**Background**

An operator of survey and border patrols flies long camera missions from forest clearings, tracks and small decks. It runs and repairs its own aircraft. It needs a battery-powered fixed-wing camera drone that takes off and lands vertically. The builder is a small maker of unmanned aircraft. It cannot lay up or cure laminates, and has few hands for fitting work.

**Goals**

- Patrol for 4 hours at about 18 m/s with the camera on board, and reach 27 m/s against wind.
- Carry up to 6.8 kg of payload under the belly.
- Turn the camera without end, and tilt it from level to straight down.
- Change batteries without tools while the electronics stay on.
- Let a handler make every rotor dead, visibly, before reaching in.
- Rig and unrig without tools; no piece may exceed a trailer bed of 2.2 x 2 m.
- Replace a rotor, its motor or damaged landing gear with hand tools.

**Constraints**

- 150 aircraft a year.
- Take-off mass 24.9 kg at most (55 lb), the limit of its licence class.
- Take-off and landing in a clearing 8 m across.
- Flight loads of 3 g and gusts of 7 m/s at take-off mass; touchdown at 1 m/s.
- On the ground, at least 80 mm free under the camera.
- Rain, dust and full sun, in air from -10 to +35 °C.
- Payloads bolt on with four M4 screws on 80 x 40 mm and two 4 mm dowels 100 mm apart, and need supply and data there.
- Three stub antennas with M8 studs hang clear under the belly.

## Design

**Hover for minutes, fly for hours**

1. **Separate lift and cruise drives.** 24.9 kg weighs 244 N. Hovering takes about 3 kW (4 x 2 N m x 314 rad/s = 2.5 kW at the shafts), so a plain multirotor with 2 kWh would fly for 40 minutes. Tilting rotors would save two motors, but a rotor that hovers well is too flat to cruise: 9.2 in of pitch at 4200 rpm gives 16 m/s. I use four fixed lift rotors of 28 in and two 13 x 10 in propellers, whose pitch speed at 8200 rpm is 35 m/s.

2. **A long, narrow wing.** Span is 5.18 m and mean chord 281 mm, so the area is 1.46 m². At 18 m/s the lift coefficient is 0.84, against about 1.2 at the stall.

3. **Rotors on two booms, leaning 8° outward.** The hubs lie 1171 mm apart along each boom. Reaction torque alone yaws weakly, at 0.03 N m per newton of thrust change. The lean adds sin 8° x 0.585 m = 0.08 N m and costs 1% of the lift.

**A stiff wing without laminate**

4. **Formed skins on foam.** Panels 1.7 m long don't fit a powder bed. The wing skins are 0.38 mm polycarbonate, bonded to moulded foam liners 3.5 to 4 mm thick. Pod skins are 1.35 mm and boom skins 0.67 mm.

5. **Carbon tubes carry the bending.** At 3.7 g, which a gust brings at 27 m/s, the wing lifts 900 N. About 490 N m reaches the pod's side; the booms' and wing's own mass relieves roughly 160. The 32 x 28.15 main spar then sees 330 N m / 1290 mm³ = 256 MPa; with a bore of 29.15 mm it would see 330 MPa. The 28 x 24 joiner sees 189 N m / 992 mm³ = 191 MPa. At its lock hole about 151 N m / 721 mm³ = 209 MPa remain, before the notch's rise, which has to be worked out. The 21 mm outer spar sees 171 N m / 595 mm³ = 287 MPa where the joiner ends; a 20 mm one would see 375 MPa. A proof load must confirm all three.

**Joints that take a landing**

6. **Booms bolted, not clamped.** Stopping 12.5 kg from 1 m/s over about 25.5 mm of flex puts 490 N on a leg. The foot stands about 195 mm ahead of the spar and 363 mm below it, so the boom twists it with 96 N m, and with 132 N m if 100 N of drag from a backward drift comes on top. A friction clamp would have to hold 132 / 0.016 = 8.3 kN at the tube's surface. Instead an aluminium sleeve is bonded on the spar (2.0 MPa over 41 mm), and four M4 screws hold the boom to its flat top.

7. **Outer wings on joiners.** A 28 mm tube slides into the main spar, and one knurled M5 screw locks it.

8. **Tail on four thumb screws.** A gust of 7 m/s at 27 m/s puts about 60 N on the fins, 1.3 m behind the joint. That pulls a screw with 80 N m / (2 x 0.116 m) = 345 N. Fingers on a 20 mm head give about 700 N, so the seam stays shut when freshly tightened; the loss by creep of the PA12 has to be measured. Two snap-on covers hide the screws. Keyed plugs mate as the joints close.

**Packs, payload and water in one pod**

9. **Two packs of 3.1 kg**, each 43 V and 24 Ah, lift off shrouded plugs through the top hatch. Two thumb screws hold the hatch and two the keeper. Ideal diodes let either pack feed the electronics and keep an empty bay's plug dead. A removable 250 A loop cuts all six motors.

10. **Hatches over drained decks.** Coamings and scuppers carry off what leaks in, which spares the hatches a gasket.

11. **Avionics slide in on a tray from the rear**, where computer and radio are plugged; the power board is reached through a hatch above. The rack has a 43 V, 5 A socket and a data socket.

**What each drive must give**

12. **Lift motors.** Hover asks 62 N and about 2 N m each; they are rated 2.7 N m. At 3.9 N m peak each gives 120 N, nearly twice the weight in all. They are direct drives on two 6901 bearings. Milled brackets bonded in the 25 mm boom tube carry them.

13. **Cruise motors.** 0.6 N m at 8200 rpm is 515 W each. At 75% propeller efficiency the pair pushes with 29 N at 27 m/s, enough for a lift-to-drag ratio of 9.

14. **Control surfaces.** I estimate 0.35 N m of air load at most, against 0.5 N m continuous. Ailerons and rudder turn on 2 mm carbon wires. The tailplane moves whole on an 8 mm shaft in two 688 bearings, 5 mm ahead of its aerodynamic centre.

15. **Camera turret.** The ball is balanced, so 0.1 N m direct drives on pairs of 6803 bearings turn it. A slip ring gives endless pan; tilt runs from 20° up to 115° down.

16. **Legs.** The same touchdown, drag included, bends the leg's root with 61 N m. The bought retract locks to 90 N m. Its 14 x 10 carbon strut sees 310 MPa, which is high: its maker must confirm that strength, or the wall must grow.

**Making 150 a year**

- Formed polycarbonate: pod, cone, boom and wing skins. Each shell is two halves that leave their tools freely; glass-fibre strips back the seams of pod, cone and booms.
- Sintered PA12: frames, hinged surfaces, fins, fairings and turret shells. Closed hollows need ways out for the powder.
- Foam liners: draft of 1.5° on cradles and ribs.
- Sheet aluminium: laser-cut pans, trays and plates, bent where needed.
- Milled or turned aluminium: motor brackets, spar sleeves and motor parts. Plates, brackets, sleeves and clamps that lie on carbon are anodised.
- Bought: carbon tubes, rotors, motor cores, servos, retracts, packs and most electronics.

**Assembly and service**

1. Bond frames and rails into the right pod skin, screw in the battery pans, bond the hatch deck in over them, then close the left side and bed the satellite receiver on the roof in sealant.
2. Fit the pan drive, slide the avionics in, and screw on the rear frame.
3. Fit nose cover, turret, antennas and rack.
4. Pass both spars through the pod; bond the centre panels and boom sleeves on.
5. Bolt the booms down, with motors and retracts fitted.
6. Slide on and lock the outer panels, then fit the legs.
7. Join the tail; fit rotors, packs and hatches.

Power leads run through 18 mm ways in the centre wing and servo leads through 11 mm ways, before the shells close. A lift motor comes off upward once its leads are freed under the boom hatch and four screws are out from below; a leg comes off after one.

**Check against the brief**

- Take-off mass: not shown; the estimated 23.9 kg with both packs and the turret is 4% under 24.9 kg, so the first aircraft must be weighed.
- Payload of 6.8 kg: **missed** within the mass limit. 1.0 kg remains for the rack. With one pack, for a little under half the flight time as hovering costs the same, it is 4.1 kg, of which 3.1 kg must sit in the empty bay for balance. The full 6.8 kg on two packs would be an overload at 30.7 kg. Formed skins are the price of building without laminate. Question to the buyer: as no cheap cure saves the missing 5.8 kg, do these loads suffice?
- 4 hours: to be tested. It leaves about 440 W for the propellers, which asks a lift-to-drag ratio of 15.
- 27 m/s: to be tested; the thrust suffices if the lift-to-drag ratio reaches 9 there.
- 3 g and touchdown: to be tested, by proof load and drop.
- 7 m/s gust: to be tested; the tail joint holds by calculation while its screws stay tight. At 27 m/s an upward gust adds about 650 N to the wing's 244 N, which is 3.7 g. Spars and joiners are sized for that, at 290 MPa or less away from the lock holes. Until a proof load covers it, gusty air limits the speed to 20 m/s. Flutter is to be tested too, since no surface has a balance weight.
- Clearing: to be tested. The 5.18 m span leaves 1.4 m on each side; if wind and satellite error take more, it needs a finer receiver.
- Trailer: met, against 2.2 x 2 m. Outer wings are 1.94 m long with their joiners, the tail 1.61 m, and the centre 1.88 x 1.73 m with rotors parked.
- Tool-free rigging: met, by one knurled screw per wing and four for the tail.
- Battery change without tools, electronics on: met, one pack at a time. The satellite receiver sits on the fixed roof behind the service hatch; on the battery hatch it would restart at each change.
- Rotors made dead: **missed** before reaching in. The loop does it, but its plug sits about 0.4 m from the right propeller and 0.5 m from the right rear rotor. A pull-out key on the tail must cut the motor rail first; how to keep it from doing so in flight has to be worked out.
- Camera movement: met. Near the horizon the antennas shade the main lens dead ahead and about 16° to each side; the nose camera looks ahead.
- Ground clearance: met, about 105 mm less 6 mm of flex at rest, against 80 mm.
- Repairs: met for rotors, motors and legs. A cracked wing skin costs its panel, because skins are bonded.
- Payload and antenna interfaces: met, with M4 holes on 80 x 40 mm, 4 mm dowel holes 100 mm apart and three M8 stud holes.
- 150 a year: not shown; the hours of fitting per aircraft have to be worked out.
- Weather: to be tested. Bare, the fans' louvres in the boom hatches would let rain in, so hoods that open downward cover them. A hood's mouth of 32 x 8 mm is as large as its three slots; the cooling needs a test with them. So do dust in the open motors and fans, and the packs' charge at -10 °C. The boom skins' 2 mm end gaps take 30 K x 2 / 1.2 = 50 K over the 610 mm behind the front shelf, which is bonded to the tube; 1.2 mm would take about 30 K, which strong sun may use up.

**To do next**

1. Work out the tail key and add it to the model that follows, which doesn't have it yet; it isn't released without the key.
2. Get the buyer's answer on payload before release.

design.py (build123d, millimetres) builds the pieces and their assembly, and ends with product, the parts list, where each made piece names the folder of its shop programs. Its other words: bodies: what moves as one, the first standing still; joins: how the copies of a body hold; joints: a tree, each at 0 in the pose drawn; loops: pins that close a linkage; cables: drawn only; order: each copy with the way it comes from, and how far; show: about six seconds of the product at work; yearly: how many are made in a year; spec: the ratings, loads, sizes and flows of such a product; drives: what moves each axis; tools: tool points with their payload; balances: it walks, flies, swims or balances. Part 1 of 6:

FILE: design.py
"""VTOL fixed-wing camera drone: four lift rotors on two booms, two tractor propellers, a cruciform tail and a ball turret."""

import math
from bisect import bisect
from functools import cache

from build123d import *

# x runs aft from the nose, y to the right wing, z up from the tip of the lower fin.

SIDES = (-1, 1)  # left, right
BOND = 0.3  # play of a bonded or sliding seat in printed and cut pieces, on the diameter
GLUE, PARTING, END_PLAY = 0.12, 0.08, 0.2  # bond line under a skin; half of that between two skins; gap at a skin's end
DRAFT = 1.5  # pod and booms fall away so much from their seam
LIP = 8  # how far a fitting reaches into the skins
SEAM = 0.3  # gap round hatches and covers
STRIP_HALF, STRIP_THICK, STRIP_PLAY = 6, 0.5, 1  # glass-fibre strips behind the seams of pod, cone and booms
FAR = 3000
ALL = (-FAR, FAR)
UP, DOWN, AFT, FORE, RIGHT, LEFT = (Vector(v) for v in ((0, 0, 1), (0, 0, -1), (1, 0, 0), (-1, 0, 0), (0, 1, 0), (0, -1, 0)))

# Pod. Rows: x, half width, bottom, top, fullness above and below, height of the widest line, roll
POD_SKIN, POD_WALL = 1.35, 1.3  # formed; sintered
POD = [(0, 18, 274, 306, 4, 3.6, 292, 0), (7, 29, 262, 321, 3.2, 2.8, 294, 0), (20, 40, 247, 337, 3.1, 2.5, 295, 0),
       (48, 54, 230, 361, 3.3, 2.7, 296, 0), (92, 67, 218, 386, 4.3, 3.2, 296, 0), (150, 76, 208, 405, 7, 3.9, 296, 0),
       (205, 79, 198, 415, 10.5, 4.4, 296, 0), (232, 80, 196, 418, 11, 4.6, 296, 0), (440, 80, 196, 402, 9, 4.6, 296, 0),
       (706, 80, 196, 372, 4.8, 4.6, 296, 0), (754, 78, 196, 366, 4, 4.1, 292, 0), (830, 74, 202, 356, 3.3, 3.4, 287, 0),
       (900, 66, 211, 346, 2.9, 2.9, 284, 0), (972, 53, 224, 334, 2.4, 2.4, 281, 0), (1040, 35, 242, 311, 2, 2.1, 279, 0),
       (1075, 25.5, 252.5, 303.5, 2, 2, 278, 0), (1095, 21, 257, 299, 2, 2, 278, 0)]
CHIN = [(25, 10, 238, 262, 2, 2.4, 250, 0), (48, 27, 218, 262, 2, 2.8, 246, 0), (70, 37, 203, 262, 2, 3, 242, 0),
        (95, 43, 195, 262, 2, 3.4, 240, 0), (150, 47, 194, 262, 2, 3.6, 240, 0), (203, 44, 194, 262, 2, 3.6, 240, 0)]

# Wing: straight taper. Pairs are the values on the centre line and at the tip
HALF_SPAN = 2590
WING_NOSE_X, WING_TAIL_X = (305, 655), (672, 850)
WING_CHORD = (sum(WING_TAIL_X) - sum(WING_NOSE_X)) / 2
WING_Z, INCIDENCE, WING_BAY = 313, 1.8, 250
WING_THICK, WING_CAMBER = (47, 19), (8, 4)  # aerofoil
WING_SKIN, WING_WALL = 0.38, 0.8  # formed, and bonded all over to its liner; sintered
EDGE, WING_EDGE = 1.2, 2.4  # thickness of trailing edges
TIP_SPAN, TIP_CUT = 45, 85  # rounding of the tip's front corner, along the span and the chord

# Lift booms, about their own centre plane. Rows as for the pod
BOOM_Y, BOOM_SKIN, BOOM_WALL = 808, 0.67, 1.1
HUB_X = (-53, 1118)
CANT = 8  # the lift motors lean outward
MOTOR_Z, CUP_RIM, CUP_WRAP = 331, 17, 25  # underside of the cups; rim above it; the boom wraps the bell from so far behind the shaft
CUP = [(-54, 4, 340), (-52, 15, 336), (-47, 27, 333), (-38, 38, 332), (-27, 47, 331), (-14, 52, 331), (0, 54, 331), (25, 51, 331)]  # x, half width, bottom
BOOM = [*((HUB_X[0] + x, half, bottom, 367, 5, 5, MOTOR_Z + CUP_RIM, CANT) for x, half, bottom in CUP),
        (-3, 43, 330, 368, 4.2, 4.4, 348, 5), (22, 35, 329, 370, 3.4, 3.6, 349, 0), (54, 31, 328, 372, 3, 3, 349, 0),
        (98, 31, 323, 374, 3, 3, 349, 0), (184, 35, 313, 376, 3.2, 3, 346, 0), (287, 37, 302, 376, 3.4, 3, 343, 0),
        (400, 37, 298, 376, 3.4, 3, 342, 0), (600, 37, 294, 376, 3.4, 3, 342, 0), (720, 37, 293, 376, 3.4, 3, 342, 0),
        (831, 35, 304, 375, 3.2, 3, 344, 0), (927, 32, 317, 374, 3, 3, 347, 0), (1000, 31, 326, 372, 3, 3, 349, 0),
        (1043, 35, 328, 370, 3.4, 3.6, 349, 0), (1068, 43, 330, 368, 4.2, 4.4, 348, 5),
        *((HUB_X[1] - x, half, bottom, 367, 5, 5, MOTOR_Z + CUP_RIM, CANT) for x, half, bottom in CUP[::-1])]
# A landing leg lies folded under each boom, behind the fairing of its pivot
FAIRING = [(308, 3, 285, 312, 2.6, 2, 293, 0), (320, 14, 277, 320, 2.6, 2, 292, 0), (335, 22, 269, 322, 3, 2.2, 290, 0), (355, 27, 264, 322, 3, 2.4, 287, 0), (396, 30, 260, 322, 3, 2.5, 284, 0)]
LEG = [(368, 28, 262, 298, 4, 2.5, 283, 0), (390, 29, 260, 297, 4, 2.5, 282, 0), (470, 31, 259, 295, 4, 2.6, 281, 0), (560, 28, 262, 293, 4, 2.6, 281, 0),
       (640, 20, 269, 292, 3.4, 2.4, 283, 0), (688, 14, 275, 292, 2.6, 2.4, 283.5, 0)]
LEG_X, LEG_Z, LEG_SEAM_R, LEG_GAP, LEG_SWING = 362, 281, 27, 0.6, 100  # pivot and the round seam about it; the leg swings past upright, so that the weight holds it down

# Lift rotor 28 x 9.2. Rows: radius, chord, pitch angle, thickness, height of the leading edge, its place ahead of the axis
ROTOR = [(10, 24, 3, 7, 59, 12), (30, 27, 8, 7, 61, 13), (46, 49, 11, 6.5, 60.5, 29), (62, 71, 12, 5.5, 60, 46), (130, 61, 11, 4.4, 60, 40),
         (220, 47, 10, 3.3, 60, 32), (315, 33, 8, 2.3, 60, 24), (333, 26, 8, 2, 60, 22), (346, 14, 7, 1.6, 60, 21), (353, 4, 7, 1.3, 60, 20)]  # straight taper, raked tip
# Cruise propeller 13 x 10, rows alike
PROP = [(6, 14, 15, 6, 2, 7), (25, 17, 42, 5, 5, 7), (55, 27, 36, 3.6, 7, 11), (90, 29, 25, 2.8, 6, 13), (130, 20, 18, 2, 4, 9),
        (155, 11, 15, 1.5, 3, 4), (165, 5, 14, 1.3, 2, 0)]
PROP_Y, PROP_Z = 346, 300
PROP_ANGLE = {-1: 37, 1: 81}
NACELLE = [(312, 25, 275, 325, 2, 2, 300, 0), (350, 25, 275, 325, 2, 2, 300, 0), (400, 18, 283, 322, 2, 2, 302, 0),
           (440, 9, 292, 316, 2, 2, 304, 0), (462, 3, 300, 310, 2, 2, 305, 0)]

# Tail. Fin rows: height, leading edge
TAIL_Z = 278
TUBE_X, TUBE_D, TUBE_WALL = (965, 1899), (46, 41), 1.4
FIN_TAIL_X, FIN_THICK, FIN_WALL, FIN_ROUND = 2221, 0.085, 0.8, 215  # the walls thicken where the tips round off, under this chord
UPPER_FIN = [(290, 1900), (400, 1935), (540, 1985), (655, 2026), (680, 2037), (701, 2058), (714, 2083), (728, 2124), (734, 2165), (736, 2200)]
LOWER_FIN = [(266, 1900), (200, 1933), (130, 1970), (87, 1993), (50, 2014), (28, 2036), (15, 2058), (5, 2100), (1, 2150), (0, 2200)]
HUB_END_D = 38
STAB_HALF, STAB_NOSE_X, STAB_TAIL_X, STAB_THICK = 425, (2158, 2162), (2325, 2250), (17, 8)

# Turret
TURRET_X, BALL_Z, BALL_R = 439, 133, 70
BALL_FACE, BALL_SIDE = 62.5, 41
LOOK_DOWN = 30
# Shoulder of the yoke, rows upward from the ball's centre: height, half width, front, back, fullness
SHOULDER = [(25, 48, -42, 42, 3.5, 3.5, 0, 0), (50, 53, -37, 37, 3, 3, 0, 0), (66, 47, -33, 33, 2.5, 2.5, 0, 0), (73, 38, -32, 32, 2.2, 2.2, 0, 0), (78.5, 32, -32, 32, 2, 2, 0, 0)]
# Each arm of the yoke is a smooth shield from the shoulder down past the tilt axis. Rows outward: y, half width, bottom, top, fullness
YOKE_ARM = [(42, 56, -60, 70, 2, 1.8, 0, 0), (48, 51, -54, 63, 2, 1.8, 0, 0), (54, 44, -46, 54, 2, 1.85, 0, 0), (59, 35, -36, 42, 2, 1.9, 0, 0),
            (62, 25, -25, 30, 2, 2, 0, 0), (64, 13, -13, 15, 2, 2, 0, 0), (64.6, 4, -4, 4.6, 2, 2, 0, 0)]

# Screws for plastics: thread, pilot, clearance, counterbore
BIG_TAP, BIG_PILOT, BIG_CLEAR, BIG_SINK = 2.9, 2.3, 3.2, 6.2
SMALL_TAP, SMALL_PILOT, SMALL_CLEAR, SMALL_SINK = 2.2, 1.7, 2.5, 4.8
M3_CLEAR, M4_CLEAR, M5_CLEAR = 3.4, 4.5, 5.5
INSERT_D, INSERT_DEPTH, BIG_INSERT_D, BIG_INSERT_DEPTH, TAIL_INSERT_D = 4, 6, 5, 8, 6  # heat-set inserts M3, M4 and M5
PEG_D, PEG_LENGTH = 5, 5  # locating pegs between shells

# Pod: seams, covers and what is fixed to it
NOSE_X, POD_END_X, FRAME_END_X, CONE_END_X = 78, 706, 754, 1075  # the nose's former reaches so far under the skins
POD_TRIM_R, BOOM_TRIM_R, WING_TRIM_R = 7.5, 5.5, 2  # corners of routed openings
COVER_FRONT_X, COVER_X, COVER_Z = 30, 206, 306
COVER_SCREW_X, COVER_SCREW_Z = (70, 195), 296
PORT_X, PORT_Z, PORT_D, PORT_THICK, PORT_DEPTH = 43, 274, 28, 2, 3.2
INLETS = [(102, 236, 40, 4), (170, 224, 18, 3)]  # cooling slots in the cover: x, z, length, width
NOSE_CAMERA_Z, NOSE_WINDOW, NOSE_WINDOW_R, NOSE_CAMERA_SIZE = 291, (30, 27, 1.5), 5, (20, 18, 24)  # width, height, depth
STRAP_SHIFT, STRAP_Z, STRAP_SIZE, STRAP_PITCH = 5, 241, (45, 8, 1.6), 34  # each strap lies so far inward of its frame's feet
NOTCH = [(364, 170), (364, 192), (430, 226), (448, 226), (514, 192), (514, 170)]  # the belly is cut away over the turret
DECK_THICK, DECK_LAP = 2.2, 6  # of the notch's roof; its lip rises so far over it
STUB_Y, STUB_SEAT_Y = 92, 83  # the wing stub's end; the seats of its screws
HATCH_X, HATCH_Z, LEDGE = (118, 405), 384, 3
HATCH_SCREW_X, HATCH_WELL_SIZE, HATCH_WELL = (263, 392), (20, 64), 10
SERVICE_X, SERVICE_Z, SERVICE_SLOPE, SERVICE_LENGTH = 526, 382.5, 6, 204  # hatch over the power board and the autopilot
SERVICE_WINDOW, SERVICE_LEDGE, SERVICE_SCREWS, SERVICE_GRIP = (182, 98), 1.6, (97, 30), 2
COAMING, COAMING_HEIGHT, COAMING_DEPTH, SCUPPER = 1.5, 4, 12, (10, 2)  # under both hatches; a coaming stands so far above and below its deck's top
DECK_END = (1, 5.5)  # a deck's end walls stand so far beyond its hatch
DECK_RIB_X, DECK_RIB = (263, 389), (4, 146, 14)  # under the posts of the hatch's screws
PUCK_X, PUCK_SLOPE, PUCK_D, PUCK_HEIGHT, PUCK_LEAD_Y = 664, 7, 42, 13, 13  # on the fixed roof; its lead passes beside the seam's strip
PACK_X, PACK_SIDE, PACK_Z = (198, 328), 112, (236, 383.5)
HANDLE_Z, HANDLE_SIZE = 405, (22, 84, 6)
PACK_PLUG, PACK_PLUG_SIZE, PACK_NOSE, PACK_SCREW_X = (31, -10), (30, 20, 18), (14, 18, 10), 11.5  # a plug stands in each pan's floor
PACK_LEAD_X, PACK_LEAD_Z, PACK_LEAD_PITCH = 399, (222, 300), 7
PAD_D, PAD_THICK, PAD_SQUEEZE = 22, 3, 1
KEEPER_HALF, KEEPER_THICK, KEEPER_PAD_X, KEEPER_SCREW_Y = (36, 33), 4, 23, 26  # it is screwed to the deck between the packs and holds both down
DIODE_X, DIODE_Z, DIODE_SIZE, DIODE_SCREW_Z, DIODE_POST = 393, 264, (12, 42, 30), 6, 7  # the ideal diodes stand on posts at the rails' ends
PAN_INSIDE, PAN_THICK, PAN_BEND, PAN_HEIGHT, PAN_RELIEF, PAN_SCREWS = 113, 1, 1, 20, 2, (33, 32)
PAN_WINDOW_X, PAN_WINDOW_D = -18, 48
TRAY_X, TRAY_HALF, TRAY_Z, TRAY_THICK, TRAY_LIP = (412, 705.7), 72, 266, 3, 3.5
TRIM_X, TRIM_LENGTH, TRIM_REACH, TRIM_WALL, TRIM_SQUEEZE = (440, 670), 25, 4, 1.5, 0.3  # rubber on the tray's edges
TRAY_WINDOWS = [(483, 0, 112, 104), (562, 0, 12, 72), (600, 0, 28, 40), (600, -50, 30, 20), (600, 50, 30, 20), (655, 0, 50, 14), (651, -36, 48, 40), (651, 36, 48, 40)]  # x, y, length, width
BOARD_X, BOARD_SIZE, BOARD_THICK, BOARD_LIFT, BOARD_HOLES = 483, (140, 124), 2, 5, (65, 57)  # power board
CRUISE_LEAD_X, FRONT_LEAD_X, REAR_LEAD_X, SERVO_LEAD_X, LEAD_Z = 424, 455, 535, 597, 315
BOARD_PLUGS = {"pack": (440, 8), "return": (440, 25), "cruise": (CRUISE_LEAD_X, 46), "front": (FRONT_LEAD_X, 46), "rear": (REAR_LEAD_X, 46), "loop in": (460, -5), "loop out": (476, 5),
               "pilot": (546, 0), "box": (546, 19), "turret": (546, 32), "payload": (542, -31)}  # x, y; those that come in pairs are mirrored
TERMINAL_PINS, TERMINAL_PITCH, TERMINAL_HOLE = (5, 5), 2.54, 1.5  # press-fit terminals of the packs and the safety loop
PILOT_X, PILOT_SIZE = 600, (56, 44, 16)  # autopilot
BOX_X, BOX_Y, BOX_SIZE, EAR = 630, 31, (104, 48, 28), 2  # computer and radio
# Their sockets look aft at the rear opening: diameter, and the y of each and its drop under the tray
COMPUTER_PORTS, RADIO_PORTS, PORT_LENGTH = (7, ((-10, 9), (-5, 18), (0, 9), (5, 18), (10, 9))), (6.3, ((-10, 13), (0, 13), (10, 13))), 5
SAFETY_X, SAFETY_Z, SAFETY_D, SAFETY_LENGTH, SAFETY_THREAD = 650, 338, 30, 24, (20, 12)  # on the right side
RAIL_SIZE, WEB, FRAME_WIDTH, FRAME_WALL = (9, 12), 2, 18, 1.9  # rails under the battery pans; belly frames
CONE_FORMER_X, CONE_COLLAR_X, CONE_VENTS = 962, 1045, [(x, 16) for x in range(800, 861, 12)]
FRAME_SCREWS, FRAME_PEG_Z = [(s * 38, z) for s in SIDES for z in (212, 348)], (213, 358)
FRAME_CLEAR, FRAME_PEG_SLOT = 4.8, 1.6  # ISO 273 coarse for M4; the upper peg's hole is so much longer, so that the prints may differ in size
SPIGOT_HALF, SPIGOT_Z, SPIGOT_X = 34, (228, 332), 710.5  # it only guides the tail's plug
CONE_SCREW_GRIP, CONE_SCREW_LENGTH, CONE_POCKET_Y, CONE_POCKET_REACH, CONE_POCKET_WALL = 6, 14, (16, 60), 12, 2.5  # each lies in a finger pocket of the frame, under its covers
BEAD_D, BEAD_Y, BEAD_LENGTH, BEAD_CATCH, NAIL_NOTCH = 4, 8, 24, 0.7, (10, 2)  # each cover snaps into the frame's roof and belly
BEAD_RAMP = 55  # the roof's grooves hold on a slope, so that a hand pulls a cover off once its lower catch is lifted
TONGUE_Y, TONGUE_DEPTH, TONGUE_WIDTH = (12, 22), (3.7, 5.5), 12  # beside each catch a tongue holds the cover's end on the frame: tip and root, its faces under the seam
TONGUE_POST, TONGUE_LEAD, TONGUE_ROOM = 2.5, (2, 0.9), 0.5  # its post, its lead-in, and its room in the frame where it doesn't bear
CONE_LIP, CONE_BOSS, CONE_GUSSET, FLANGE, CONE_DRAIN_X = 30, (14, 11), 4, 2.5, 766  # bosses and gussets hand their pull to the cone's skins
PLUG_SIZE, TAIL_PLUG_Z = (16, 9), 300

# Frames under the belly
FOOT_Z, FOOT_SIZE, FOOT_LEG, FOOT_X = 193.5, (22, 12, 10), (8, 7), 43
AERIAL_AT, AERIAL_FEET_Y, AERIAL_SPACER = [(144, 0), (292, -41), (292, 41)], 19, 10
FOOT_BAR = (8, 4)  # it joins the feet of an aerial's frame in pairs
RACK_X, RACK_FEET_Y, RACK_SPACER = 630, 35, 18
RACK_BOLTS, RACK_DOWEL_X, RACK_DOWEL_D = (80, 40), 50, 4  # a payload is held by four M4 bolts and located by two dowels
OUTLET_Y, OUTLET_Z, OUTLET_SIZE, OUTLET_STUB = 18, 196.3, (76, 10, 2.8), (9, 12)  # its two sockets: supply on the left, data on the right
MOUNT_THICK, MOUNT_HALF, MOUNT_WIDTH, MOUNT_WAIST, MOUNT_EAR = 2, 58, 50, 34, 21
MOUNT_FLAT, MOUNT_SLOPE, MOUNT_ANGLE, MOUNT_BEND = 12, 21, 24, 2
AERIAL_D, AERIAL_STUD, AERIAL_LENGTH = 13, 8, 72
LEAD_HOLE_X, LEAD_HOLE_Y = 222, (5, 13)  # on each side; they also drain the belly

# Spars and joiners
SPAR_X, SPAR_Z, SPAR_D, JOINER_D, JOINER_Y = 500, 316, 32, 28, (648, 1040)
REAR_X, REAR_Z, REAR_D, REAR_JOINER_D, REAR_JOINER_Y = 575, 312, 14, 12, (748, 968)
SLIDE, CLAMPED_SLIDE, JOINER_BORE = 0.1, 0.15, 24  # play of a ground joiner in its mandrel-wound spar, and in the main spar before it is clamped
OUTER_SHARE, OUTER_D, OUTER_Y, TIP_D, TIP_Y = 0.37, 21, (849.3, 1950), 16, (1850, 2450)
BLOCK_LENGTH, BLOCK_WALL = 30, 3  # two blocks tie each joiner to its outer spar
SADDLE_X, SADDLE_Y, SADDLE_Z, SADDLE_THICK, SADDLE_SCREW_X = (468, 590), 72, (294, 338), 3, (475, 556)
SADDLE_BUSH_D = 21
POWER_WAY_D, SERVO_WAY_D = 18, 11  # an XT60 plug passes the first; a servo plug or a round one of 10 the second
COLLAR, COLLAR_PLAY, COLLAR_START = 40, 1, 24  # the wing's panels end so far from the boom's centre plane; the boom has room to be set on the spar; a collar's underside stops before it thins out
CENTRE_Y, OUTER_PANEL_Y = (STUB_Y, BOOM_Y - COLLAR - COLLAR_PLAY), (BOOM_Y + COLLAR, HALF_SPAN - TIP_SPAN)  # the tip's seam
PLY = 3
RIB_Y = [CENTRE_Y[0], CENTRE_Y[1] - PLY, OUTER_PANEL_Y[0], 950, JOINER_Y[1]]  # plywood ribs close the panels and hold the joiners
RIB_SHARE, SHORT_RIB_SHARE = (0.03, 0.86), (0.1, 0.64)  # of the chord: where an end rib begins and ends, and one that stands in a slot of the liners
# Each skin has a moulded liner of rigid closed-cell PU foam, 150 kg/m3, which makes it ninety times as stiff; the lower liner carries the panel's other ribs
LINER = {(CENTRE_Y, 1): 3.5, (CENTRE_Y, -1): 3.5, (OUTER_PANEL_Y, 1): 4, (OUTER_PANEL_Y, -1): 3.5}  # under the upper (1) and the lower (-1) skin
LINER_SHARE, LINER_PLAY, LINER_MID_Z = (0.05, 0.8), 0.5, 311
CRADLE, CRADLE_END_Y = 0.7, 1750  # a cradle is so much of its tube's diameter wide; the upper one ends there
LINER_RIB, LINER_DRAFT, LINER_RIB_Y = 6, 1.5, {CENTRE_Y: (210, 495, 630), OUTER_PANEL_Y: range(1160, 2400, 135)}
RIB, RIB_DEPTH, WING_PLUG_Z, SERVO_LEAD_SHARE = 1.5, 4.5, 313, 0.55  # ribs in the fins
NACELLE_SLOT_X, NACELLE_SLOT_HALF, NACELLE_HOLE_D = (384, 424), 5, 6.5
HARD_HALF, HARD_WALL = 17, 1.2  # the box in the wing that ties a nacelle to the main spar
NACELLE_SCREWS, NACELLE_SCREW_Z, NACELLE_SCREW_LENGTH = [(396, -12), (396, 12), (434, 0)], 293, 13

HINGE_SHARE, AILERON_Y, AILERON_LUG_Y, AILERON_HORN_Y, AILERON_SERVO_SINK = 0.75, (1860, 2440), (2014, 2295), 1930, 1.8
RUDDER_X, RUDDER_Z, RUDDER_LUG_Z, RUDDER_HORN_Z, RUDDER_WIRE_Z = 2146, 320, (500, 690), 375, (278, 706)
KNUCKLE_D, COVE, LUG, WIRE_D, WEB_DEPTH = 6, 3.5, 12, 2, 7
LUG_PLAY, GROWTH = 0.4, 0.007  # a surface is located at its first lug; from there it may grow by the printer's 0.3% and by 40 K
BUSH_D, BUSH_LENGTH, BUSH_BOND, PIN_PLAY = 3, 3, 0.1, 0.03  # bushes in knuckles and horns, bonded while they sit on their wire or pin
ARM, HORN, TAIL_HORN, LINK, LINK_SLOT, PIN_D, FORK_R, HORN_THICK = 6, 9.5, 13, 45, 5.6, 2, 2.2, 2
SERVO_X, SERVO_THICK, SERVO_Z, SERVO_LUGS, SERVO_LUG_Z = (-21, 6), 12, (-29, -3), (-25, 10), -16
PIVOT_X, PIVOT_D, PIVOT_HALF, PIVOT_PIN_Y, PIVOT_BEARING_Y, HORN_PIN_Y = 2187, 8, 170, 140, 12, 7  # the pivot lies 5 ahead of the aerodynamic centre
PIVOT_PLAY = 0.02  # the bearings slide along the shaft and are bonded
RING_SCREW_SEAT, RING_SCREW_LENGTH = 6, 10  # under the shaft's axis; an M3 ring screw draws each half of the tailplane tight against the shaft
TAIL_SERVO_X, TAIL_ARM_Y, TIE_X, TIE_D, TIE_HALF = 2021, 12, 2250, 4, 60
SLEEVE_X, SLEEVE_D, SLEEVE_WALL = (1830, 1960), 38, 1.5
HUB_SPLIT_X = SLEEVE_X[1] + 1  # the lower hub is a closed ring round the sleeve, up to here
FIN_SPAR_X, FIN_SPAR_Z, FIN_SPAR_D = 2055, (90, 600), 8
FIN_SCREWS, FIN_SCREW_GRIP = [(x, s * y) for x, y in ((1967, 16.2), (2150, 14.5)) for s in SIDES], 2.5  # without them the upper fin lifts off the tailplane's servo
PROBE_X, PROBE_Z = 1986, 660
PROBE_OUT = [(11, 0), (12, 0.5), (12, 44), (8, 44), (8, 59.5), (7, 60)]
PROBE_IN = [(5, 0), (5, 10), (3.1, 10.6), (3.1, 15), (6, 15.9), (6, 60)]  # water trap, seat of the pitot tube, static chamber
PITOT_TUBE, PROBE_HOLE_D, STATIC_Z, DRAIN_Z, CAPSULE_Z = (3, 2, 6, 51), 1, 24, 8, (51, 64)  # outside, bore, from, to; four static holes and a drain
COMPASS_AT, COMPASS_SIZE, COMPASS_WAY_X = (1990, 0, 171), (20, 12, 6), 1978  # in the lower fin, 1.2 m from the nearest motor current

BOOM_SKIN_X, BOOM_END_PLAY = (45, 1020), 2  # the cups' seams; the skins may grow by 50 K
CUP_WALL, CUP_RAIL_Y, BELL_ROOM = 1.2, 8, 103
BOOM_HATCH_X, BOOM_HATCH_Z, BOOM_SCREW_X, BOOM_SCREW_Y = (287, 725), 338, (403, 713), 22
FORMER_X, FORMER_THICK, SHELF_THICK = (280, 727), 3.5, 2
BOOM_TUBE_X, BOOM_TUBE_Z, BOOM_TUBE_D, BOOM_TUBE_BORE = (8, 1057), 351, 25, 22
BOOM_LEAD_Y, BOOM_LEAD_Z, BOOM_LEAD_D = 20, 343, 11
ESC_X, ESC_SIZE, ESC_Z, ESC_EAR = (348, 660), (72, 12, 32), 324, 41
FAN_SIZE, LOUVRE_Z, LOUVRE_SIZE, EXHAUST_SHIFT = (30, 7), (342.5, 347, 351.5), (28, 3), 46  # slots in the hatch's inboard wall: an inlet at each fan and an outlet beside it
LOUVRE_X = [x + shift for x, way in zip(ESC_X, (1, -1)) for shift in (0, way * EXHAUST_SHIFT)]
HOOD_HALF, HOOD_OUT, HOOD_IN = 16, [(-46.1, 338.5), (-36, 338.5), (-36, 355.9), (-46.1, 350.2)], [(-45, 330), (-30, 330), (-30, 357.9), (-45, 349.5)]  # half length of a hood's room; its outside and its room as (y, z)
HATCH_LIP_X = (310, 700)
# A touchdown at 1 m/s, sprung by the wing, asks 490 N of a leg, and with 100 N of drag 61 N m at its root: 310 MPa in the strut, 590 N in each ring of its hanger
KNOB_LUG, KNOB_SEAT, KNOB_TAP = 19, 23.5, 6
RETRACT_HALF, RETRACT_Z, RETRACT_FLANGE, RETRACT_HOLES, RETRACT_CHEEK = (25, 17.5), (17, 33), 4, (20, 13), (9, 14, 13)  # about the pivot; cheeks: inside, outside, radius
RETRACT_MOTOR_D, RETRACT_MOTOR_X, RETRACT_MOTOR_Z = 22, (27, 82), 29.5  # its geared motor lies behind the box, in line with the lead screw
TRUNNION_D, TRUNNION_AXLE, TRUNNION_SOCKET, STRUT_SCREW_SEAT = 24, (10, 12), (25, 10), 8.5  # axle: diameter, reach; socket: reach, half height
STRUT_D, STRUT_BORE, STRUT_X, LEG_WALL, LEG_RIB_X, LEG_RIB, LEG_FOOT = 14, 10, (LEG_X - 6, 660), 1, (440, 540), 3, (16, 7, 3)  # foot: diameter, height, under its screw
LEG_WINDOW_D, LEG_SLIDE = 24, 33  # the wing lock's head lies in a slot of the leg, which slides so far into its socket
RETRACT_OPENING = [(331.5, 245), (331.5, 303.5), (386, 303.5), (400, 300), (452, 300), (452, 245)]  # in the skins, under the fairing and the folded leg
FAIRING_END, FAIRING_SLOT_X = (392, 299), 345  # where the fairing's rim ends over the leg
HANGER_X, HANGER_HALF, HANGER_RING, HANGER_WINDOWS = (290, 408), 10, (31, 14), (312, 326, 348, 362, 376)
CLAMP_SIZE, CLAMP_HOLES, CLAMP_CORNER, CLAMP_TOP = (52, 41), (21.5, 16.5), 4, 367
SPAR_SLEEVE_D, SPAR_SLEEVE_BORE, SPAR_SLEEVE_TOP, SPAR_SLEEVE_TAP = 35, 32.2, 13, 10.5  # its flat top lies so far over the spar's axis
TUBE_SEAT_D, SPAR_SEAT_D = 25.1, 32.5  # the boom tube is bonded; the clamp's core clears the spar
CLAMP_SEAT_Z, LOCK_D, LOCK_HOLE_D = 360, 5, 9  # the screws' heads sit there; wing lock screw M5, and its hole in the skins
LOCK_WAY_D = (8, 5.6)  # its holes in the main spar and in the joiner, which is bonded into its panel with the screw in place

# Lift motor, along its shaft from the cup's underside
BASE_PCD, HUB_PCD, SENSOR_PCD = 50, 23, 30
BRACKET_X, BRACKET_Z = (30, 54, BOOM_TUBE_X[0] - HUB_X[0], 96), (2.5, 9, 14, 31)  # where neck, post and plug begin, and the end; underside, and top of plate, neck and post
BRACKET_HALF, BRACKET_NECK, BRACKET_CORNER, BRACKET_PILOT = 23, 11, 5.5, 38.1
BRACKET_PLUG, BRACKET_AXIS_Z = (BOOM_TUBE_BORE - 0.1, 18, 33), BOOM_TUBE_Z - MOTOR_Z  # outside, bore, its depth
SENSOR_SLOT, SENSOR_LEAD_Z = 10, 4.9  # the bracket is open at its far end, so that the motor lifts out with its sensor's lead and plug
BASE_OUT = [(37.4, 7.8), (38, 8.1), (38, 9), (58, 9), (58, 14.5), (57, 15), (34, 15), (34, 21), (32, 21), (32, 34), (31, 34.5)]
BASE_IN = [(24.6, 7.8), (23.99, 8.1), (23.99, 33), (21.5, 33), (21.5, 34.5)]  # M7 seat of two 6901 bearings; the thrust bears on its shoulder
BELL_OUT = [(99.4, 20), (100, 20.3), (100, 38), (98, 39), (36, 40), (34, 41), (34, 53.5), (33, 54)]
BELL_IN = [(96.6, 20), (96, 20.3), (96, 34), (92, 34), (92, 36.5), (12, 36.5), (12, 50.7), (12.6, 51), (16, 51), (16, 54)]
SHAFT_OUT = [(11.4, 10), (11.98, 10.3), (11.98, 11.9), (11.5, 11.9), (11.5, 13), (11.98, 13), (11.98, 36), (12.03, 37), (12.03, 51), (15.8, 51),
             (15.8, 53.8), (9.95, 53.8), (9.95, 62.5), (9, 63)]  # groove for a DIN 471 circlip; it slides into the bearings and is bonded under preload; 0.03 tight in the bell
VENT_D, VENT_PCD, VENTS, HUB_TAP, SHAFT_TAP = 18, 68, 6, 10, 9
MAGNET_D, MAGNET_THICK, LIFT_BEARING_Z, STATOR_Z, STATOR_D = 6, 2.5, (13, 27), (21, 33), 88
POLES, POLE_SIZE, AIR_GAP = 28, (1.5, 8.8), 0.5  # the bell's magnets, thick and wide; the rest of the room in the bell is their steel ring
RACE_SPACER, BELL_SPACER = (23.9, 21, 19, 27), (15.6, 12.1, 33.9, 36.5)  # outside, bore, from, to
LIFT_WASHER = (15.6, 12.8, 0.2, 33, 33.9)  # wave washer: outside, bore, sheet, from, to; it is 1.9 high when free
SENSOR_D, SENSOR_Z, SENSOR_THICK = 36, 6.2, 1.6
ROTOR_HUB_D, ROTOR_HUB_Z, ROTOR_PILOT, ROTOR_PLATE = 34, (54, 64), 10, 2
CAP_D, CAP_Z, CAP_WALL, CAP_NOTCH = 60, (41.5, 62, 75), 1.8, (18, 67)

# Cruise drive, along its shaft forward from the nacelle's mouth
MOUNT_OUT = [(43.2, -12), (44, -11.6), (44, 0), (50, 0), (47.5, 43.5), (46.5, 44)]
MOUNT_IN = [(36, -12), (36, 0), (10, 0), (10, 3), (44.5, 3), (44.5, 44)]
CRUISE_PCD, CRUISE_LEAD_D, CRUISE_SCREW_Z = 25, 7, -6  # four holes of the lead's size pass the lead and the cooling air
PROP_HUB_D, PROP_HUB_Z, PROP_SHAFT = 22, (54, 64), 6
SPINNER_OUT, SPINNER_TAP = [(23, 64), (24, 64.5), (24, 67), (7, 82)], 10
SPINNER_R, SPINNER_LOCK_Z, SPINNER_PIN = 24, 67.5, (3, 6)  # the set screw, and diameter and depth of the spanner's two holes beside it
CRUISE_ESC_X, CRUISE_ESC_Z, CRUISE_ESC_SIZE = 334, 290, (42, 22, 9)
NACELLE_VENT_X, NACELLE_VENT_D = (382, 392), 6  # the motor's cooling air and rain leave underneath

# Turret drives, pan and tilt alike, from the axle's flange into the housing
DRIVE_OUT = [(61.4, 4.5), (62, 4.8), (62, 7.5), (48, 7.5), (48, 40.5), (47, 41)]
DRIVE_IN = [(23.5, 4.5), (23.5, 6), (25.99, 6), (25.99, 20.7), (26.6, 21), (37, 21), (37, 25.6), (40, 25.6), (40, 40.7), (40.6, 41)]  # M7 seat of two 6803 bearings; the weight bears on its shoulder
AXLE_OUT = [(33.4, 0), (34, 0.3), (34, 4), (19.5, 4), (19.5, 6), (16.98, 6), (16.98, 38.5), (16, 39)]  # it slides into the bearings and is bonded under preload
IDLER_OUT = [*AXLE_OUT[:5], (17, 6), (17, 11.5), (16, 12)]
DRIVE_WASHER, AXLE_GROOVE = (21.6, 17.8, 0.3, 21, 22.2), (16.2, 22.1, 23.2)  # the wave washer is 2.1 high when free; groove for a DIN 471 circlip: diameter, from, to
AXLE_BORE, AXLE_PCD, DRIVE_PCD, DRIVE_BOARD_PCD, DRIVE_BOARD_TAP = 12.5, 26, 55, 44, 5
DRIVE_BEARING_Z, DRIVE_STACK_Z, DRIVE_SPACER = (6, 16), (25.6, 33.6), (25.9, 23.5, 11, 16)
SLIP_RING_Z, SLIP_RING_LENGTH = 19, 26
PAN_Z, NECK_D, NECK_Z, CHEEK_Y = 210, 67, 212.5, (YOKE_ARM[0][0], 47)
ARM_WALL, ARM_RIM, ARM_ROOM_Y, ARM_PLAY = 1.6, 0.8, 60, 0.15  # the arm's shell, its blunt rim and its play on the cheek
HOOK_R, HOOK_SIZE, HOOK_BARB, HOOK_Y, HOOK_ANGLES = 40, (1.6, 12), 0.7, 44.5, (90, 210, 330)  # three hooks snap into each cheek; their barbs bear at that y
BALL_WALL, BALL_SEAM_X, BALL_SCREWS = 2, 36, [(22, -44), (-22, 44)]
GASKET_OUT, GASKET_IN, GASKET_THICK, GASKET_GROOVE = (58.8, 39.8), (56.2, 36.2), 1.5, 1  # radius and half width; the shells' rims meet round it
BREATHER_X, BREATHER_D, BREATHER_HOLE = 46, 10, 3  # behind the yoke's right arm
LENSES = [(0, 0, 50, 62), (14, 32, 11, 56.5), (-26, -30, 19, 49.5), (-13, -48, 12, 42)]  # y, z, diameter, front ahead of the centre
LENS_PLAY = 0.8  # the large lens locates the block; sealant fills the others' play
CAMERA_X, CAMERA_SCREWS = (-30, -27), [(-21, 23), (20, -25)]
VIDEO_X, VIDEO_D, VIDEO_EAR_X, VIDEO_SCREW_Z = (26, 62), 52, 44, 32  # the cameras' electronics balance the optics about the tilt axis


# ---------------------------------------------------------------- shapes that flow
def along(pair, share):
    return pair[0] + (pair[1] - pair[0]) * share


def smooth(rows, count, shape=(1, 2, 3)):
    """Rows at even steps, on curves that pass through the given ones and never overshoot them."""
    steps = [math.hypot(b[0] - a[0], max(abs(b[i] - a[i]) for i in shape)) for a, b in zip(rows, rows[1:])]
    rates = [[(v - u) / h for u, v in zip(a, b)] for a, b, h in zip(rows, rows[1:], steps)]
    slopes = [rates[0], *([2 * p * q / (p + q) if p * q > 0 else 0 for p, q in zip(a, b)] for a, b in zip(rates, rates[1:])), rates[-1]]
    out = []
    for i in range(count):
        s, k = i * sum(steps) / (count - 1), 0
        while k < len(steps) - 1 and s > steps[k]:
            s, k = s - steps[k], k + 1
        t, h = s / steps[k], steps[k]
        out.append(tuple((1 + 2 * t) * (1 - t) ** 2 * a + t * (1 - t) ** 2 * h * p + t * t * (3 - 2 * t) * b + t * t * (t - 1) * h * q
                         for a, b, p, q in zip(rows[k], rows[k + 1], slopes[k], slopes[k + 1])))
    return out


def rim(row, up, t, draft):
    """A point of a row's outline, from the widest line (t = 0) to the seam above or below (t = 1). Fullness 2 is an ellipse, 5 nearly square."""
    x, half, bottom, top, above, below, mid, _ = row
    high, power = (top - mid, above) if up > 0 else (mid - bottom, below)
    angle = t * math.pi / 2 + 0.1 * math.sin(2 * math.pi * t)
    out, rise = abs(math.cos(angle)), abs(math.sin(angle))
    out, rise = (v * (out ** power + rise ** power) ** (-1 / power) for v in (out, rise))
    return Vector(x, half * out, mid + up * (high - half * out * math.tan(math.radians(draft))) * rise)


def section(before, row, after, wall, draft):
    """A row's outline across x, set in by a wall that is measured square to the surface."""
    spans, step, edges = 9, 0.001, []

    def spot(up, t):
        way = (rim(row, up, min(t + step, 1), draft) - rim(row, up, max(t - step, 0), draft)).normalized()
        outward, lengthwise = Vector(0, up * way.Z, -up * way.Y), rim(after, up, t, draft) - rim(before, up, t, draft)
        return rim(row, up, t, draft) - outward * wall * math.hypot(1, lengthwise.dot(outward) / lengthwise.X)

    for up in (1, -1):
        points = [spot(up, k / spans) for k in range(spans + 1)]
        ways = [UP * up * (points[1] - points[0]).length, (spot(up, 0.99) - spot(up, 0.98)) * (100 / spans)]
        points[0], points[-1] = Vector(row[0], (spot(1, 0).Y + spot(-1, 0).Y) / 2, row[6]), Vector(row[0], 0, points[-1].Z)
        edges += [Edge.make_spline([mirrored(p, s) for p in points], [mirrored(w, s) for w in ways], parameters=list(range(spans + 1)), scale=False) for s in SIDES]
    return Wire(edges).rotate(Axis((row[0], 0, row[6]), (1, 0, 0)), -row[7])


@cache
def stations(name):
    rows, step = {"pod": (POD, 16), "chin": (CHIN, 14), "boom": (BOOM, 13), "fairing": (FAIRING, 8), "leg": (LEG, 20), "nacelle": (NACELLE, 14), "shoulder": (SHOULDER, 5),
                  "arm": (YOKE_ARM, 1.4)}[name]
    return smooth(rows, round((rows[-1][0] - rows[0][0]) / step))


@cache
def hull(name, span=ALL, wall=0):
    """A smooth solid along x through those rows that reach over the span; with a wall, the room inside it."""
    rows, draft = stations(name), DRAFT if name in ("pod", "boom") else 0

    def near(k):
        return rows[min(max(k, 0), len(rows) - 1)]

    return Solid.make_loft([section(near(k - 1), row, near(k + 1), wall, draft) for k, row in enumerate(rows)
                            if near(k + 3)[0] > span[0] and near(k - 3)[0] < span[1] and min(row[1], (row[3] - row[2]) / 2) > 3 * wall])


def slab(name, span, wall=0):
    """The same, cut square at both ends."""
    return hull(name, span, wall) & block(span, ALL, ALL)


def row_at(name, x):
    rows = stations(name)
    k = bisect([r[0] for r in rows], x)
    return [along(pair, (x - rows[k - 1][0]) / (rows[k][0] - rows[k - 1][0])) for pair in zip(rows[k - 1], rows[k])]


def pod_side(x, z):
    """Half width of the pod at that place."""
    _, half, bottom, top, above, below, mid, _ = row_at("pod", x)
    high, power = (top - mid, above) if z > mid else (mid - bottom, below)
    return half * (1 - (abs(z - mid) / (high - half * math.tan(math.radians(DRAFT)))) ** power) ** (1 / power)


def pod_top(x):
    return round(row_at("pod", x)[3])


def on_pod(x, z, reach):
    """A frame on the pod's right side, z outward and x up the skin."""
    up, aft = Vector(0, pod_side(x, z + reach) - pod_side(x, z - reach), 2 * reach), Vector(2 * reach, pod_side(x + reach, z) - pod_side(x - reach, z), 0)
    return Plane((x, pod_side(x, z), z), x_dir=up, z_dir=up.cross(aft)).location


def foil_half(share, thick, edge=EDGE):
    """Half thickness of a NACA four-digit section with a blunt trailing edge."""
    return 5 * thick * (0.2969 * share ** 0.5 - 0.126 * share - 0.3516 * share ** 2 + 0.2843 * share ** 3 - 0.1036 * share ** 4) + edge / 2 * share


def foil_rise(share, camber):
    return camber * (1 - ((share - 0.4) / (0.4 if share < 0.4 else 0.6)) ** 2)


def foil_through(points):
    """An aerofoil's outline through points from the lower trailing edge round the nose to the upper one."""
    spans = len(points) // 2
    round_nose = (points[spans + 1] - points[spans - 1]) / 2
    sides = [(points[:spans + 1], [(points[1] - points[0]), round_nose]), (points[spans:], [round_nose, points[-1] - points[-2]])]
    return Wire([*(Edge.make_spline(p, ways, parameters=list(range(spans + 1)), scale=False) for p, ways in sides), Edge.make_line(points[-1], points[0])])


def foil_shares(first, last, spans=12):
    """Places along the chord, closer at the nose, each with its side: -1 below, 0 the nose, 1 above."""
    return [(along((first, last), 1 - math.cos(k / spans * math.pi / 2)), (k > 0) - (k < 0)) for k in range(-spans, spans + 1)]


def foil(nose, tail, up, thick, camber=0, wall=0, stop=0.86, edge=EDGE):
    """An aerofoil from nose to tail; with a wall, the room inside it, which ends at a share of the chord."""
    nose, tail, up, points = Vector(nose), Vector(tail), Vector(up), []
    chord = (tail - nose).length
    for share, side in foil_shares(*((2.5 * wall / chord, stop) if wall else (0, 1))):
        slope = (foil_half(share + 0.005, thick) - foil_half(share, thick)) / (0.005 * chord)
        points.append(nose + (tail - nose) * share + up * (foil_rise(share, camber) + side * (foil_half(share, thick, edge) - wall * math.hypot(1, slope, 0.2))))
    return foil_through(points)


def wing_ends(y):
    share = y / HALF_SPAN
    nose, tail = along(WING_NOSE_X, share), along(WING_TAIL_X, share)
    return Vector(nose, y, WING_Z), Vector(tail, y, WING_Z - (tail - nose) * math.tan(math.radians(INCIDENCE))), along(WING_THICK, share), along(WING_CAMBER, share)


def wing_point(y, share, side=0):
    """A point of the wing's mean surface, or of its upper (1) or lower (-1) one."""
    nose, tail, thick, camber = wing_ends(y)
    return nose + (tail - nose) * share + UP * (foil_rise(share, camber) + side * foil_half(share, thick, WING_EDGE))


def bays(y0, y1):
    """Stations along the span, about a chord apart."""
    count = math.ceil((y1 - y0) / WING_BAY)
    return [along((y0, y1), k / count) for k in range(count + 1)]


def wing(y0, y1, wall=0, stop=0.88):
    return Solid.make_loft([foil(nose, tail, UP, thick, camber, wall, stop, WING_EDGE) for nose, tail, thick, camber in map(wing_ends, bays(y0, y1))], True)


def under_skin(y, share, side, depth):
    """A point so far under the wing's surface, square to it."""
    way = (wing_point(y, share + 0.0001, side) - wing_point(y, share, side)).normalized()
    return wing_point(y, share, side) + (Vector(way.Z, 0, -way.X) * side if side else AFT) * depth


def wing_inside(y0, y1, depth):
    return Solid.make_loft([foil_through([under_skin(y, share, side, depth) for share, side in foil_shares(0, 1 - depth / WING_CHORD)]) for y in bays(y0, y1)], True)


def wing_tip():
    wires = []
    for angle in range(0, 90, 14):
        nose, tail, thick, camber = wing_ends(HALF_SPAN - TIP_SPAN + TIP_SPAN * math.sin(math.radians(angle)))
        cut = 1 - math.cos(math.radians(angle))
        wires.append(foil(nose + AFT * TIP_CUT * cut, tail, UP, thick * (1 - 0.7 * cut), camber * (1 - 0.45 * cut), edge=WING_EDGE))
    return Solid.make_loft(wires)


def fin(rows, wall=0, stop=0.86, chord=160):
    """A fin; with a wall, its room, as far as the fin is wider than the chord."""
    rows = [r for r in smooth(rows, 24, (1,)) if not wall or FIN_TAIL_X - r[1] > chord]
    return Solid.make_loft([foil((x, 0, z), (FIN_TAIL_X, 0, z), RIGHT, FIN_THICK * (FIN_TAIL_X - x), 0, wall * max(1, (FIN_ROUND / (FIN_TAIL_X - x)) ** 3), stop) for z, x in rows])


def tailplane(y0, y1, wall=0):
    return Solid.make_loft([foil((along(STAB_NOSE_X, s), y, TAIL_Z), (along(STAB_TAIL_X, s), y, TAIL_Z), UP, along(STAB_THICK, s), 0, wall, 0.72)
                            for y in (y0, y1) for s in [y / STAB_HALF]], True)


def blade(rows, hand):
    """One blade along +x, for an axis along z; hand 1 turns anticlockwise seen from above."""
    wires = []
    for radius, chord, pitch, thick, height, ahead in smooth(rows, 60, (1,)):
        cos, sin = math.cos(math.radians(pitch)), math.sin(math.radians(pitch))
        nose = Vector(radius, hand * ahead, height)
        wires.append(foil(nose, nose - Vector(0, hand * cos, sin) * chord, (0, -hand * sin, cos), thick, 0.03 * chord))
    return Solid.make_loft(wires)


# ---------------------------------------------------------------- plain shapes and features
def block(x, y, z):
    """A box between three pairs of limits."""
    return Solid.make_box(*(abs(b - a) for a, b in (x, y, z)), Plane((min(x), min(y), min(z))))

def rod(a, b, d):
    a, b = Vector(a), Vector(b)
    return Solid.make_cylinder(d / 2, (b - a).length, Plane(a, z_dir=b - a))


def peg(at, way, d, length):
    return Solid.make_cylinder(d / 2, length, Plane(at, z_dir=way))


def taper(a, b, d0, d1):
    a, b = Vector(a), Vector(b)
    return Solid.make_cone(d0 / 2, d1 / 2, (b - a).length, Plane(a, z_dir=b - a))


def about(middle, half):
    return middle - half, middle + half


def rounded(corners, radius):
    """An outline in x and z with round corners, as a cutter leaves them."""
    face = Face(Wire.make_polygon([(x, 0, z) for x, z in corners]))
    return face.fillet_2d(radius, face.vertices())


def patch(x, z, radius, gap=0):
    (x0, x1), (z0, z1) = ((low + gap, high - gap) for low, high in (x, z))
    return rounded([(x0, z0), (x1, z0), (x1, z1), (x0, z1)], radius - gap)


def round_patch(x, z, d):
    return Face(Wire.make_circle(d / 2, Plane((x, 0, z), z_dir=RIGHT)))


def through(outline, y=(-200, 200)):
    """Such an outline drawn out along y."""
    return Solid.extrude(Pos(0, y[0], 0) * outline, RIGHT * (y[1] - y[0]))


def duct(x, y, z, corner):
    """A box with its edges along x rounded."""
    box = block(x, y, z)
    return box.fillet(corner, box.edges().filter_by(Axis.X))


def barrel(radius, y):
    """The slice of a ball between two planes across y."""
    ends = [Vector(0, v, -math.sqrt(radius ** 2 - v * v)) for v in (y[0], sum(y) / 2, y[1])]
    rim = Wire([Edge.make_three_point_arc(*ends), *Wire.make_polygon([ends[2], (0, y[1], 0), (0, y[0], 0), ends[0]], close=False).edges()])
    return Solid.revolve(Face(rim), 360, Axis.Y)


def turned(outside, bore=()):
    """A round body about z, from its outside and its bore as (diameter, z), both in rising z."""
    with BuildPart() as body:
        with BuildSketch(Plane.XZ) as half:
            inside = bore[::-1] or [(0, outside[-1][1]), (0, outside[0][1])]
            Polygon(*[(d / 2, z) for d, z in (*outside, *inside)], align=None)
        revolve(half.sketch, Axis.Z)
    return body.part


def ring(outer, bore, z0, z1, edge=0.3):
    """A plain ring with broken edges."""
    return turned([(outer - 2 * edge, z0), (outer, z0 + edge), (outer, z1 - edge), (outer - 2 * edge, z1)],
                  [(bore + 2 * edge, z0), (bore, z0 + edge), (bore, z1 - edge), (bore + 2 * edge, z1)] if bore else ())


def circle_of(d, count, start=0):
    return [(d / 2 * math.cos(a), d / 2 * math.sin(a)) for a in (math.radians(start + 360 * k / count) for k in range(count))]


def facing(at, way):
    """A place whose z points that way, as for a screw whose head looks there."""
    return Plane(at, x_dir=UP if abs(Vector(way).X) > 0.9 else AFT, z_dir=way).location


def mirrored(v, side):
    x, y, z = v
    return Vector(x, side * y, z)


def sided(side, place):
    """A place on the right, or its counterpart on the left."""
    plane = Plane(place)
    return Plane(*(mirrored(v, side) for v in (plane.origin, plane.x_dir, plane.z_dir))).location


def point(place, x=0, y=0, z=0):
    return (place * Pos(x, y, z)).position


def axis_of(place):
    return Plane(place).z_dir


def shifted(shape, origin):
    """The same shape, built about another origin."""
    with BuildPart() as piece:
        add(origin.inverse() * shape)
    return piece.part


def hollowed(room, *kept):
    """A room less the ribs, ledges and bosses that stand in it."""
    return room - list(kept)


def seam_strip(name, skin, x, side):
    """It is bonded behind the upper (1) or lower (-1) seam of two formed halves, from one frame to the next."""
    span = skin_span(x, STRIP_PLAY)
    with BuildPart() as strip:
        add(hull(name, span, skin + GLUE))
        add(block(span, about(0, STRIP_HALF), (row_at(name, sum(x) / 2)[6], side * FAR)), mode=Mode.INTERSECT)
        add(hull(name, span, skin + GLUE + STRIP_THICK), mode=Mode.SUBTRACT)
    return strip.part


# ---------------------------------------------------------------- places
BOOM_AT = Pos(0, BOOM_Y, 0)
MOTOR_AT = [Pos(HUB_X[end], 0, BOOM_TUBE_Z) * Rot(-CANT, 0, 0) * Pos(0, 0, -BRACKET_AXIS_Z) * Rot(0, 0, 180 * end) for end in (0, 1)]  # on the right boom; x looks at the wing
CRUISE_AT = facing((NACELLE[0][0], PROP_Y, PROP_Z), FORE)
PORT_AT = on_pod(PORT_X, PORT_Z, 8)
AERIAL_FEET = [(x, y + s * AERIAL_FEET_Y, e) for x, y in AERIAL_AT for e in SIDES for s in SIDES]  # frame's x, foot's y, which end
RACK_FEET = [(RACK_X, s * RACK_FEET_Y, e) for e in SIDES for s in SIDES]
BELLY_FRAMES = [(x + e * FOOT_X, e) for x in (AERIAL_AT[1][0], RACK_X) for e in SIDES]  # x, which end
BELLY_X = BELLY_FRAMES[1][0]  # the belly has one section from the cover to the rear frame
PAD_Y = {"inner": AERIAL_AT[2][1] - AERIAL_FEET_Y, "outer": AERIAL_AT[2][1] + AERIAL_FEET_Y, "rack": RACK_FEET_Y}
STRAP_SEAT = on_pod(BELLY_X, STRAP_Z, STRAP_PITCH / 2)
STRAP_AT = [Pos(x - e * STRAP_SHIFT - BELLY_X, 0, 0) * STRAP_SEAT for x, e in BELLY_FRAMES]
PAN_SCREW_AT = [(x + e * PAN_SCREWS[0], s * PAN_SCREWS[1]) for x in PACK_X for e in SIDES for s in SIDES]
PAN_FLOOR = PACK_Z[0] - PAN_THICK
PACKS = [Pos(x, 0, PACK_Z[0]) * Rot(0, 0, turn) for x, turn in zip(PACK_X, (0, 180))]
PACK_PLUGS = [place * Pos(*PACK_PLUG) for place in PACKS]
HATCH_AT, SERVICE_AT = Pos(sum(HATCH_X) / 2, 0, HATCH_Z), Pos(SERVICE_X, 0, SERVICE_Z) * Rot(0, SERVICE_SLOPE, 0)  # on their decks
HATCH_SCREW_AT = [Pos(x, 0, pod_top(x) - HATCH_WELL) for x in HATCH_SCREW_X]
SERVICE_POSTS = [SERVICE_AT * Pos(e * SERVICE_SCREWS[0], s * SERVICE_SCREWS[1], COAMING_HEIGHT) for e in SIDES for s in SIDES]
PUCK_AT = Pos(PUCK_X, 0, row_at("pod", PUCK_X)[3] + GLUE) * Rot(0, PUCK_SLOPE, 0)
SAFETY_AT = facing((SAFETY_X, round(pod_side(SAFETY_X, SAFETY_Z - SAFETY_D / 2)) + 0.5, SAFETY_Z), RIGHT)
ESC_STOP_AT = facing((CRUISE_ESC_X - (SMALL_TAP + BOND) / 2, 0, NACELLE[0][2] + 2.5), DOWN)  # a screw's shank keeps the controller in its rails
WING_PLUG_AT = facing((SERVO_LEAD_X, OUTER_PANEL_Y[0], WING_PLUG_Z), RIGHT)
TAIL_PLUG_AT = facing((SPIGOT_X - 0.5, 0, TAIL_PLUG_Z), AFT)
BOOM_PLUG_AT = facing((SERVO_LEAD_X, BOOM_Y - COLLAR, WING_PLUG_Z), RIGHT)
FRAME_WAYS = [UP * math.copysign(1, z - TAIL_Z) for _, z in FRAME_SCREWS]  # where each one's pocket is open
KEEPER_AT = Pos(sum(PACK_X) / 2, 0, HATCH_Z + COAMING_HEIGHT)
KEEPER_SCREW_AT = [KEEPER_AT * Pos(0, s * KEEPER_SCREW_Y) for s in SIDES]
PAD_AT = [Pos(KEEPER_AT.position.X + e * KEEPER_PAD_X, 0, PACK_Z[1] - PAD_SQUEEZE) for e in SIDES]
LEG_AT = Pos(LEG_X, 0, LEG_Z)  # in a boom
RETRACT_SCREWS = [(e * RETRACT_HOLES[0], s * RETRACT_HOLES[1]) for e in SIDES for s in SIDES]
CHORD_WAY = wing_ends(0)[1] - wing_ends(0)[0]
WING_AT = Plane(wing_ends(0)[0], x_dir=CHORD_WAY, z_dir=CHORD_WAY.cross(wing_ends(HALF_SPAN)[0] - wing_ends(0)[0])).location  # the skins part in this plane
# Hinges: z along the hinge from the horn, x aft, y on the horn's side
AILERON_AT = Plane(wing_point(AILERON_HORN_Y, HINGE_SHARE), z_dir=(way := (wing_point(AILERON_Y[1], HINGE_SHARE) - wing_point(AILERON_Y[0], HINGE_SHARE)).normalized()),
                   x_dir=CHORD_WAY - way * way.dot(CHORD_WAY)).location
RUDDER_AT = Pos(RUDDER_X, 0, RUDDER_HORN_Z)
PIVOT_AT = facing((PIVOT_X, 0, TAIL_Z), RIGHT) * Rot(180, 0, 0)
AILERON_SERVO = Pos(-math.sqrt(LINK ** 2 - (HORN - ARM + AILERON_SERVO_SINK) ** 2), -AILERON_SERVO_SINK)
RUDDER_SERVO = Pos(-math.sqrt(LINK ** 2 - (HORN - ARM) ** 2), 0)
TAIL_SERVO = Pos(TAIL_SERVO_X - PIVOT_X, 0, -TAIL_ARM_Y) * Rot(180, 0, 0)
TAIL_LINK = math.hypot(PIVOT_X - TAIL_SERVO_X, TAIL_HORN - ARM)
TURRET_AT = Pos(TURRET_X, 0, BALL_Z)
BALL_AT = TURRET_AT * Rot(0, -LOOK_DOWN, 0)
PAN_AT = Pos(TURRET_X, 0, PAN_Z)
TILT_SEAT, IDLER_SEAT = facing((0, CHEEK_Y[0], 0), LEFT), facing((0, -CHEEK_Y[0], 0), RIGHT)


# ---------------------------------------------------------------- pod
def cover_outline(gap=0):
    return rounded([(COVER_FRONT_X + gap, COVER_Z - gap), (COVER_X - gap, COVER_Z - gap), (COVER_X - gap, 170), (-20, 170), (-20, COVER_Z - 54 - gap)], POD_TRIM_R - gap)


def nose_outline():
    """The skins end over the camera's cap and the cover in one level line."""
    return patch((-30, COVER_X), (170, COVER_Z), POD_TRIM_R)


def hatch_outline(gap=0):
    return patch(HATCH_X, (HATCH_Z - gap, 445), POD_TRIM_R, gap)


def service_outline(gap=0):
    return SERVICE_AT * patch(about(0, SERVICE_LENGTH / 2), (-gap, 60), POD_TRIM_R, gap)


def notch_outline():
    return rounded(NOTCH, POD_TRIM_R)


def pod_lining(span):
    """What is bonded into the pod's skins is cut from this."""
    return slab("pod", span, POD_SKIN + GLUE)


def cover_tabs(x, reach):
    """The tabs that carry the nose cover at x, and their pilot holes."""
    y = round(pod_side(x, COVER_SCREW_Z))
    return ([block((x - 5, x + reach), (s * (y - 13), s * (y - 6)), (COVER_SCREW_Z - 6, COVER_Z + 4)) for s in SIDES],
            [peg((x, s * (y - 5), COVER_SCREW_Z), LEFT * s, BIG_PILOT, 10) for s in SIDES])


def dowel(at, way):
    """A locating peg with a lead-in; it starts inside its shell."""
    return facing(at, way) * turned([(PEG_D, -1), (PEG_D, PEG_LENGTH - 1), (PEG_D - 1.5, PEG_LENGTH)])


def plug_window(place):
    return place * block(about(0, (PLUG_SIZE[0] + BOND) / 2), about(0, (PLUG_SIZE[1] + BOND) / 2), (-14, 14))


def well(place, size, wall=0):
    """A slot across the pod in which thumb and finger reach a knurled screw; with a wall, what stands round it."""
    with BuildPart() as slot:
        with BuildSketch(Plane.XY.offset(-wall)):
            SlotOverall(size[1] + 2 * wall, size[0] + 2 * wall, rotation=90)
        extrude(amount=30)
    return place * slot.part


def foot_bosses(feet):
    return [peg((x + end * FOOT_X, y, FOOT_Z), UP, 10, 20) for x, y, end in feet]


def foot_pilots(feet):
    return [peg((x + end * FOOT_X, y, FOOT_Z - 1), UP, BIG_PILOT, 19) for x, y, end in feet]


def camera_body(grow=0):
    width, height, depth = NOSE_CAMERA_SIZE
    return duct((-grow, depth), about(0, width / 2 + grow), about(0, height / 2 + grow), 3 + grow)


def make_nose():
    """The cap round the forward camera. It runs on under the skins as a former that backs their seam and carries the cover."""
    span = (-1, NOSE_X)
    tabs, pilots = cover_tabs(COVER_SCREW_X[0], 5)
    ledges = [block(about(COVER_SCREW_X[0], 6), (s * (pod_side(COVER_SCREW_X[0], COVER_Z) - 12), s * FAR), (COVER_Z - 1, COVER_Z + 7)) for s in SIDES]
    with BuildPart() as nose:
        add(slab("pod", span) & block(ALL, ALL, (0, COVER_Z - END_PLAY)))
        add(pod_lining(span))
        add(hollowed(slab("pod", (7, NOSE_X + 1), POD_SKIN + POD_WALL), *ledges), mode=Mode.SUBTRACT)
        add([through(cover_outline()), block((COVER_FRONT_X, FAR), ALL, (0, COVER_Z))], mode=Mode.SUBTRACT)
        add(tabs)
        add(pilots + [Pos(0, 0, NOSE_CAMERA_Z) * camera_body(BOND / 2)], mode=Mode.SUBTRACT)
    return nose.part
